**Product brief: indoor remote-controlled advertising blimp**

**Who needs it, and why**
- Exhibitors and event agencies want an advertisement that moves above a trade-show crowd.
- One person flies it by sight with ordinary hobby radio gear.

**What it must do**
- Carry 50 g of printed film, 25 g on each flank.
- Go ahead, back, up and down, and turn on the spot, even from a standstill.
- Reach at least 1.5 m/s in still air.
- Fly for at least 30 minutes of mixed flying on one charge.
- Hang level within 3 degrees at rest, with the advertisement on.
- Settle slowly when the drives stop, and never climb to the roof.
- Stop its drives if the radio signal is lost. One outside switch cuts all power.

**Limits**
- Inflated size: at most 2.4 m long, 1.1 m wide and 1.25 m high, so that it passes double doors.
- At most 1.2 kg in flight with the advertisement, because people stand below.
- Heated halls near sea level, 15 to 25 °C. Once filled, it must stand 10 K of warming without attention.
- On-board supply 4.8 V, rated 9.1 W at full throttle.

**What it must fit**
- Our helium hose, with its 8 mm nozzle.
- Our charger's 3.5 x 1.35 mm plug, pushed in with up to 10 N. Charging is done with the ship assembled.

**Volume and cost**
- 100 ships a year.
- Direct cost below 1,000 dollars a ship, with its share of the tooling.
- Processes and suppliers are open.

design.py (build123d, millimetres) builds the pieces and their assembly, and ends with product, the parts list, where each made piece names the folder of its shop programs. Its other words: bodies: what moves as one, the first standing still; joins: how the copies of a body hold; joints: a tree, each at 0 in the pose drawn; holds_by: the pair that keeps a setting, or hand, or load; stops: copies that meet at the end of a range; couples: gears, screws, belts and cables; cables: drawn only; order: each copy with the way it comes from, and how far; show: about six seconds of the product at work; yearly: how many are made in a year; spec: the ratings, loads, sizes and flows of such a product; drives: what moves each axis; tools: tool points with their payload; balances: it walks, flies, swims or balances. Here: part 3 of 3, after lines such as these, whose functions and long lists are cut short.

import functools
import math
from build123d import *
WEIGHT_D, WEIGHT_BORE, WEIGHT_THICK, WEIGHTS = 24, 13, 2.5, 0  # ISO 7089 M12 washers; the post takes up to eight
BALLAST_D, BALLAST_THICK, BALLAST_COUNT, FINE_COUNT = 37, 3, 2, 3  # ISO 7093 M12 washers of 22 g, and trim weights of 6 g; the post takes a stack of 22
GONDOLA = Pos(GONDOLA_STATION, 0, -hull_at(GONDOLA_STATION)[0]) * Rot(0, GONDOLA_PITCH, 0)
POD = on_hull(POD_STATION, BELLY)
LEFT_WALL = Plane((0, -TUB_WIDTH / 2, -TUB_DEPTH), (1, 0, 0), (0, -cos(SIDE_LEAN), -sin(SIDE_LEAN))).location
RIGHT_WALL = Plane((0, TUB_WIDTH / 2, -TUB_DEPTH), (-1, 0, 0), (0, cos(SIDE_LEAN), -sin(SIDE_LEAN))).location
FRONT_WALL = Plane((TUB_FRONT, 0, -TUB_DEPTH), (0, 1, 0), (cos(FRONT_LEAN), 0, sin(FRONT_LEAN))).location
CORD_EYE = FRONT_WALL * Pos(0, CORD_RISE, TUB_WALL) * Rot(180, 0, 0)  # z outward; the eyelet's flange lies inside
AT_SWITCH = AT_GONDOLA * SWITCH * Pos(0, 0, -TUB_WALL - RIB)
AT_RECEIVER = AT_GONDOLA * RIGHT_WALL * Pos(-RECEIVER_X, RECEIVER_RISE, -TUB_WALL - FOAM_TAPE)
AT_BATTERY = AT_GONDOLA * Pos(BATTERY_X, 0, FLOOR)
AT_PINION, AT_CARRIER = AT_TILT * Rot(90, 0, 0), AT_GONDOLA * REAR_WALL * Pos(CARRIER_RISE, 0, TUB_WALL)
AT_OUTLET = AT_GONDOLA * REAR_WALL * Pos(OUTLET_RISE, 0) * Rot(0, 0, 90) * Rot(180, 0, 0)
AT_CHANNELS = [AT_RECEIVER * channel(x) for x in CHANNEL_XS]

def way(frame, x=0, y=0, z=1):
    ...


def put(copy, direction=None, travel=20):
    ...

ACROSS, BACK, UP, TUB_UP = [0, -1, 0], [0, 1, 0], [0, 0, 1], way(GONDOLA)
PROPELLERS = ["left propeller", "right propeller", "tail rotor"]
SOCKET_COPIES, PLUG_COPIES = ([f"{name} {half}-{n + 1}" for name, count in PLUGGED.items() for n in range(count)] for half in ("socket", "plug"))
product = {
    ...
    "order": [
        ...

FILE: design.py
        {"group": "gondola", "steps": [
            put("Tub-1"), put("Stay eyelet-5", way(GONDOLA * CORD_EYE, z=-1), 10), put("Battery pad-1", TUB_UP, 140), put("@cradle", TUB_UP, 140), put([f"Tapping screw-{n}" for n in (5, 6, 7)], way(GONDOLA, z=-1), 10),
            put("Landing foot-1", way(GONDOLA, z=-1), 10),
            put("@outrigger 1", ACROSS, 50), put("@outrigger 2", BACK, 50), put(["Clamp screw-1", "Clamp screw-2"], UP, 120),
            {"put": ["Switch body-1", "Switch slider-1"], "path": [way(AT_SWITCH, z=-8), way(GONDOLA, z=120)]},
            put(["Machine screw-1", "Machine screw-2"], way(AT_SWITCH), 10),
            {"group": "receiver", "steps": [put("Receiver-1"), put("Receiver pad-1", way(AT_RECEIVER), 5)]},
            {"put": ["@receiver"], "path": [way(AT_RECEIVER, z=-4), [0, 0, 100]]},
            {"group": "battery", "steps": [put("Battery-1"), put("Battery pad-2", way(AT_BATTERY, z=-1), 5)]},
            put("@battery", TUB_UP, 140),
            put(PLUG_COPIES, TUB_UP, 120),
            put([f"Servo plug-{n}" for n in (1, 2, 3)], way(AT_CHANNELS[0]), 80),
            put("Ballast carrier-1", way(AT_CARRIER), 80), put("Lead coupling-2", way(AT_OUTLET), 10),
            *(put(f"Ballast weight-{n + 1}", way(AT_CARRIER), 40) for n in range(BALLAST_COUNT)),
            *(put(f"Trim weight-{WEIGHTS + n + 1}", way(AT_CARRIER), 40) for n in range(FINE_COUNT)), put("Weight keeper-2", way(AT_CARRIER), 40),
            put("Windscreen-1", way(GONDOLA * FRONT_WALL, z=-1), 40),
            put(["Porthole-1", "Oval window-1"], way(GONDOLA * LEFT_WALL), 10), put(["Porthole-2", "Oval window-2"], way(GONDOLA * RIGHT_WALL), 10),
            *(put([f"Hook strip-{n}", f"Loop strip-{n}"], TUB_UP, 15) for n in (1, 2))]},
        put("@gondola", way(GONDOLA, z=-1), 60), put("Lead plug-2", ACROSS, 10),
        *(put(f"Trim weight-{n + 1}", way(POD), 25) for n in range(WEIGHTS)),
        put("Weight keeper-1", way(POD), 25), put("Pod cap-1", way(POD), 35), put("Pod screw-1", way(POD), 15),
    ],
    # Running forward, the main propellers pull down at tilt 0, ahead at 90 and up at 180.
    "show": [
        {"move": dict(zip(("tilt", *PROPELLERS), values)), "seconds": seconds, "steady": True}
        for values, seconds in (((0, -720, -720, 0), 0.8), ((90, 180, 180, 0), 1), ((90, 1260, 1260, 1080), 1.2),
                                ((180, 2340, 2340, 0), 1.2), ((90, 3240, 3240, 0), 1), ((0, 3960, 3960, 0), 0.8))
    ],
    # It adds up as hull 678, tail 55, gondola with drives and leads 183, nose pod 10 and loose weights 63. With the advertisement on, it flies level and about 9 g heavy.
    # The weights are a reserve of 6 % for thin air, warm halls and lost gas; the carrier takes 50 g more, for flying without the advertisement.
    "spec": {"grams": 980, "size": [2130, 985, 1140], "volts": 4.8, "watts": 9.1},
}
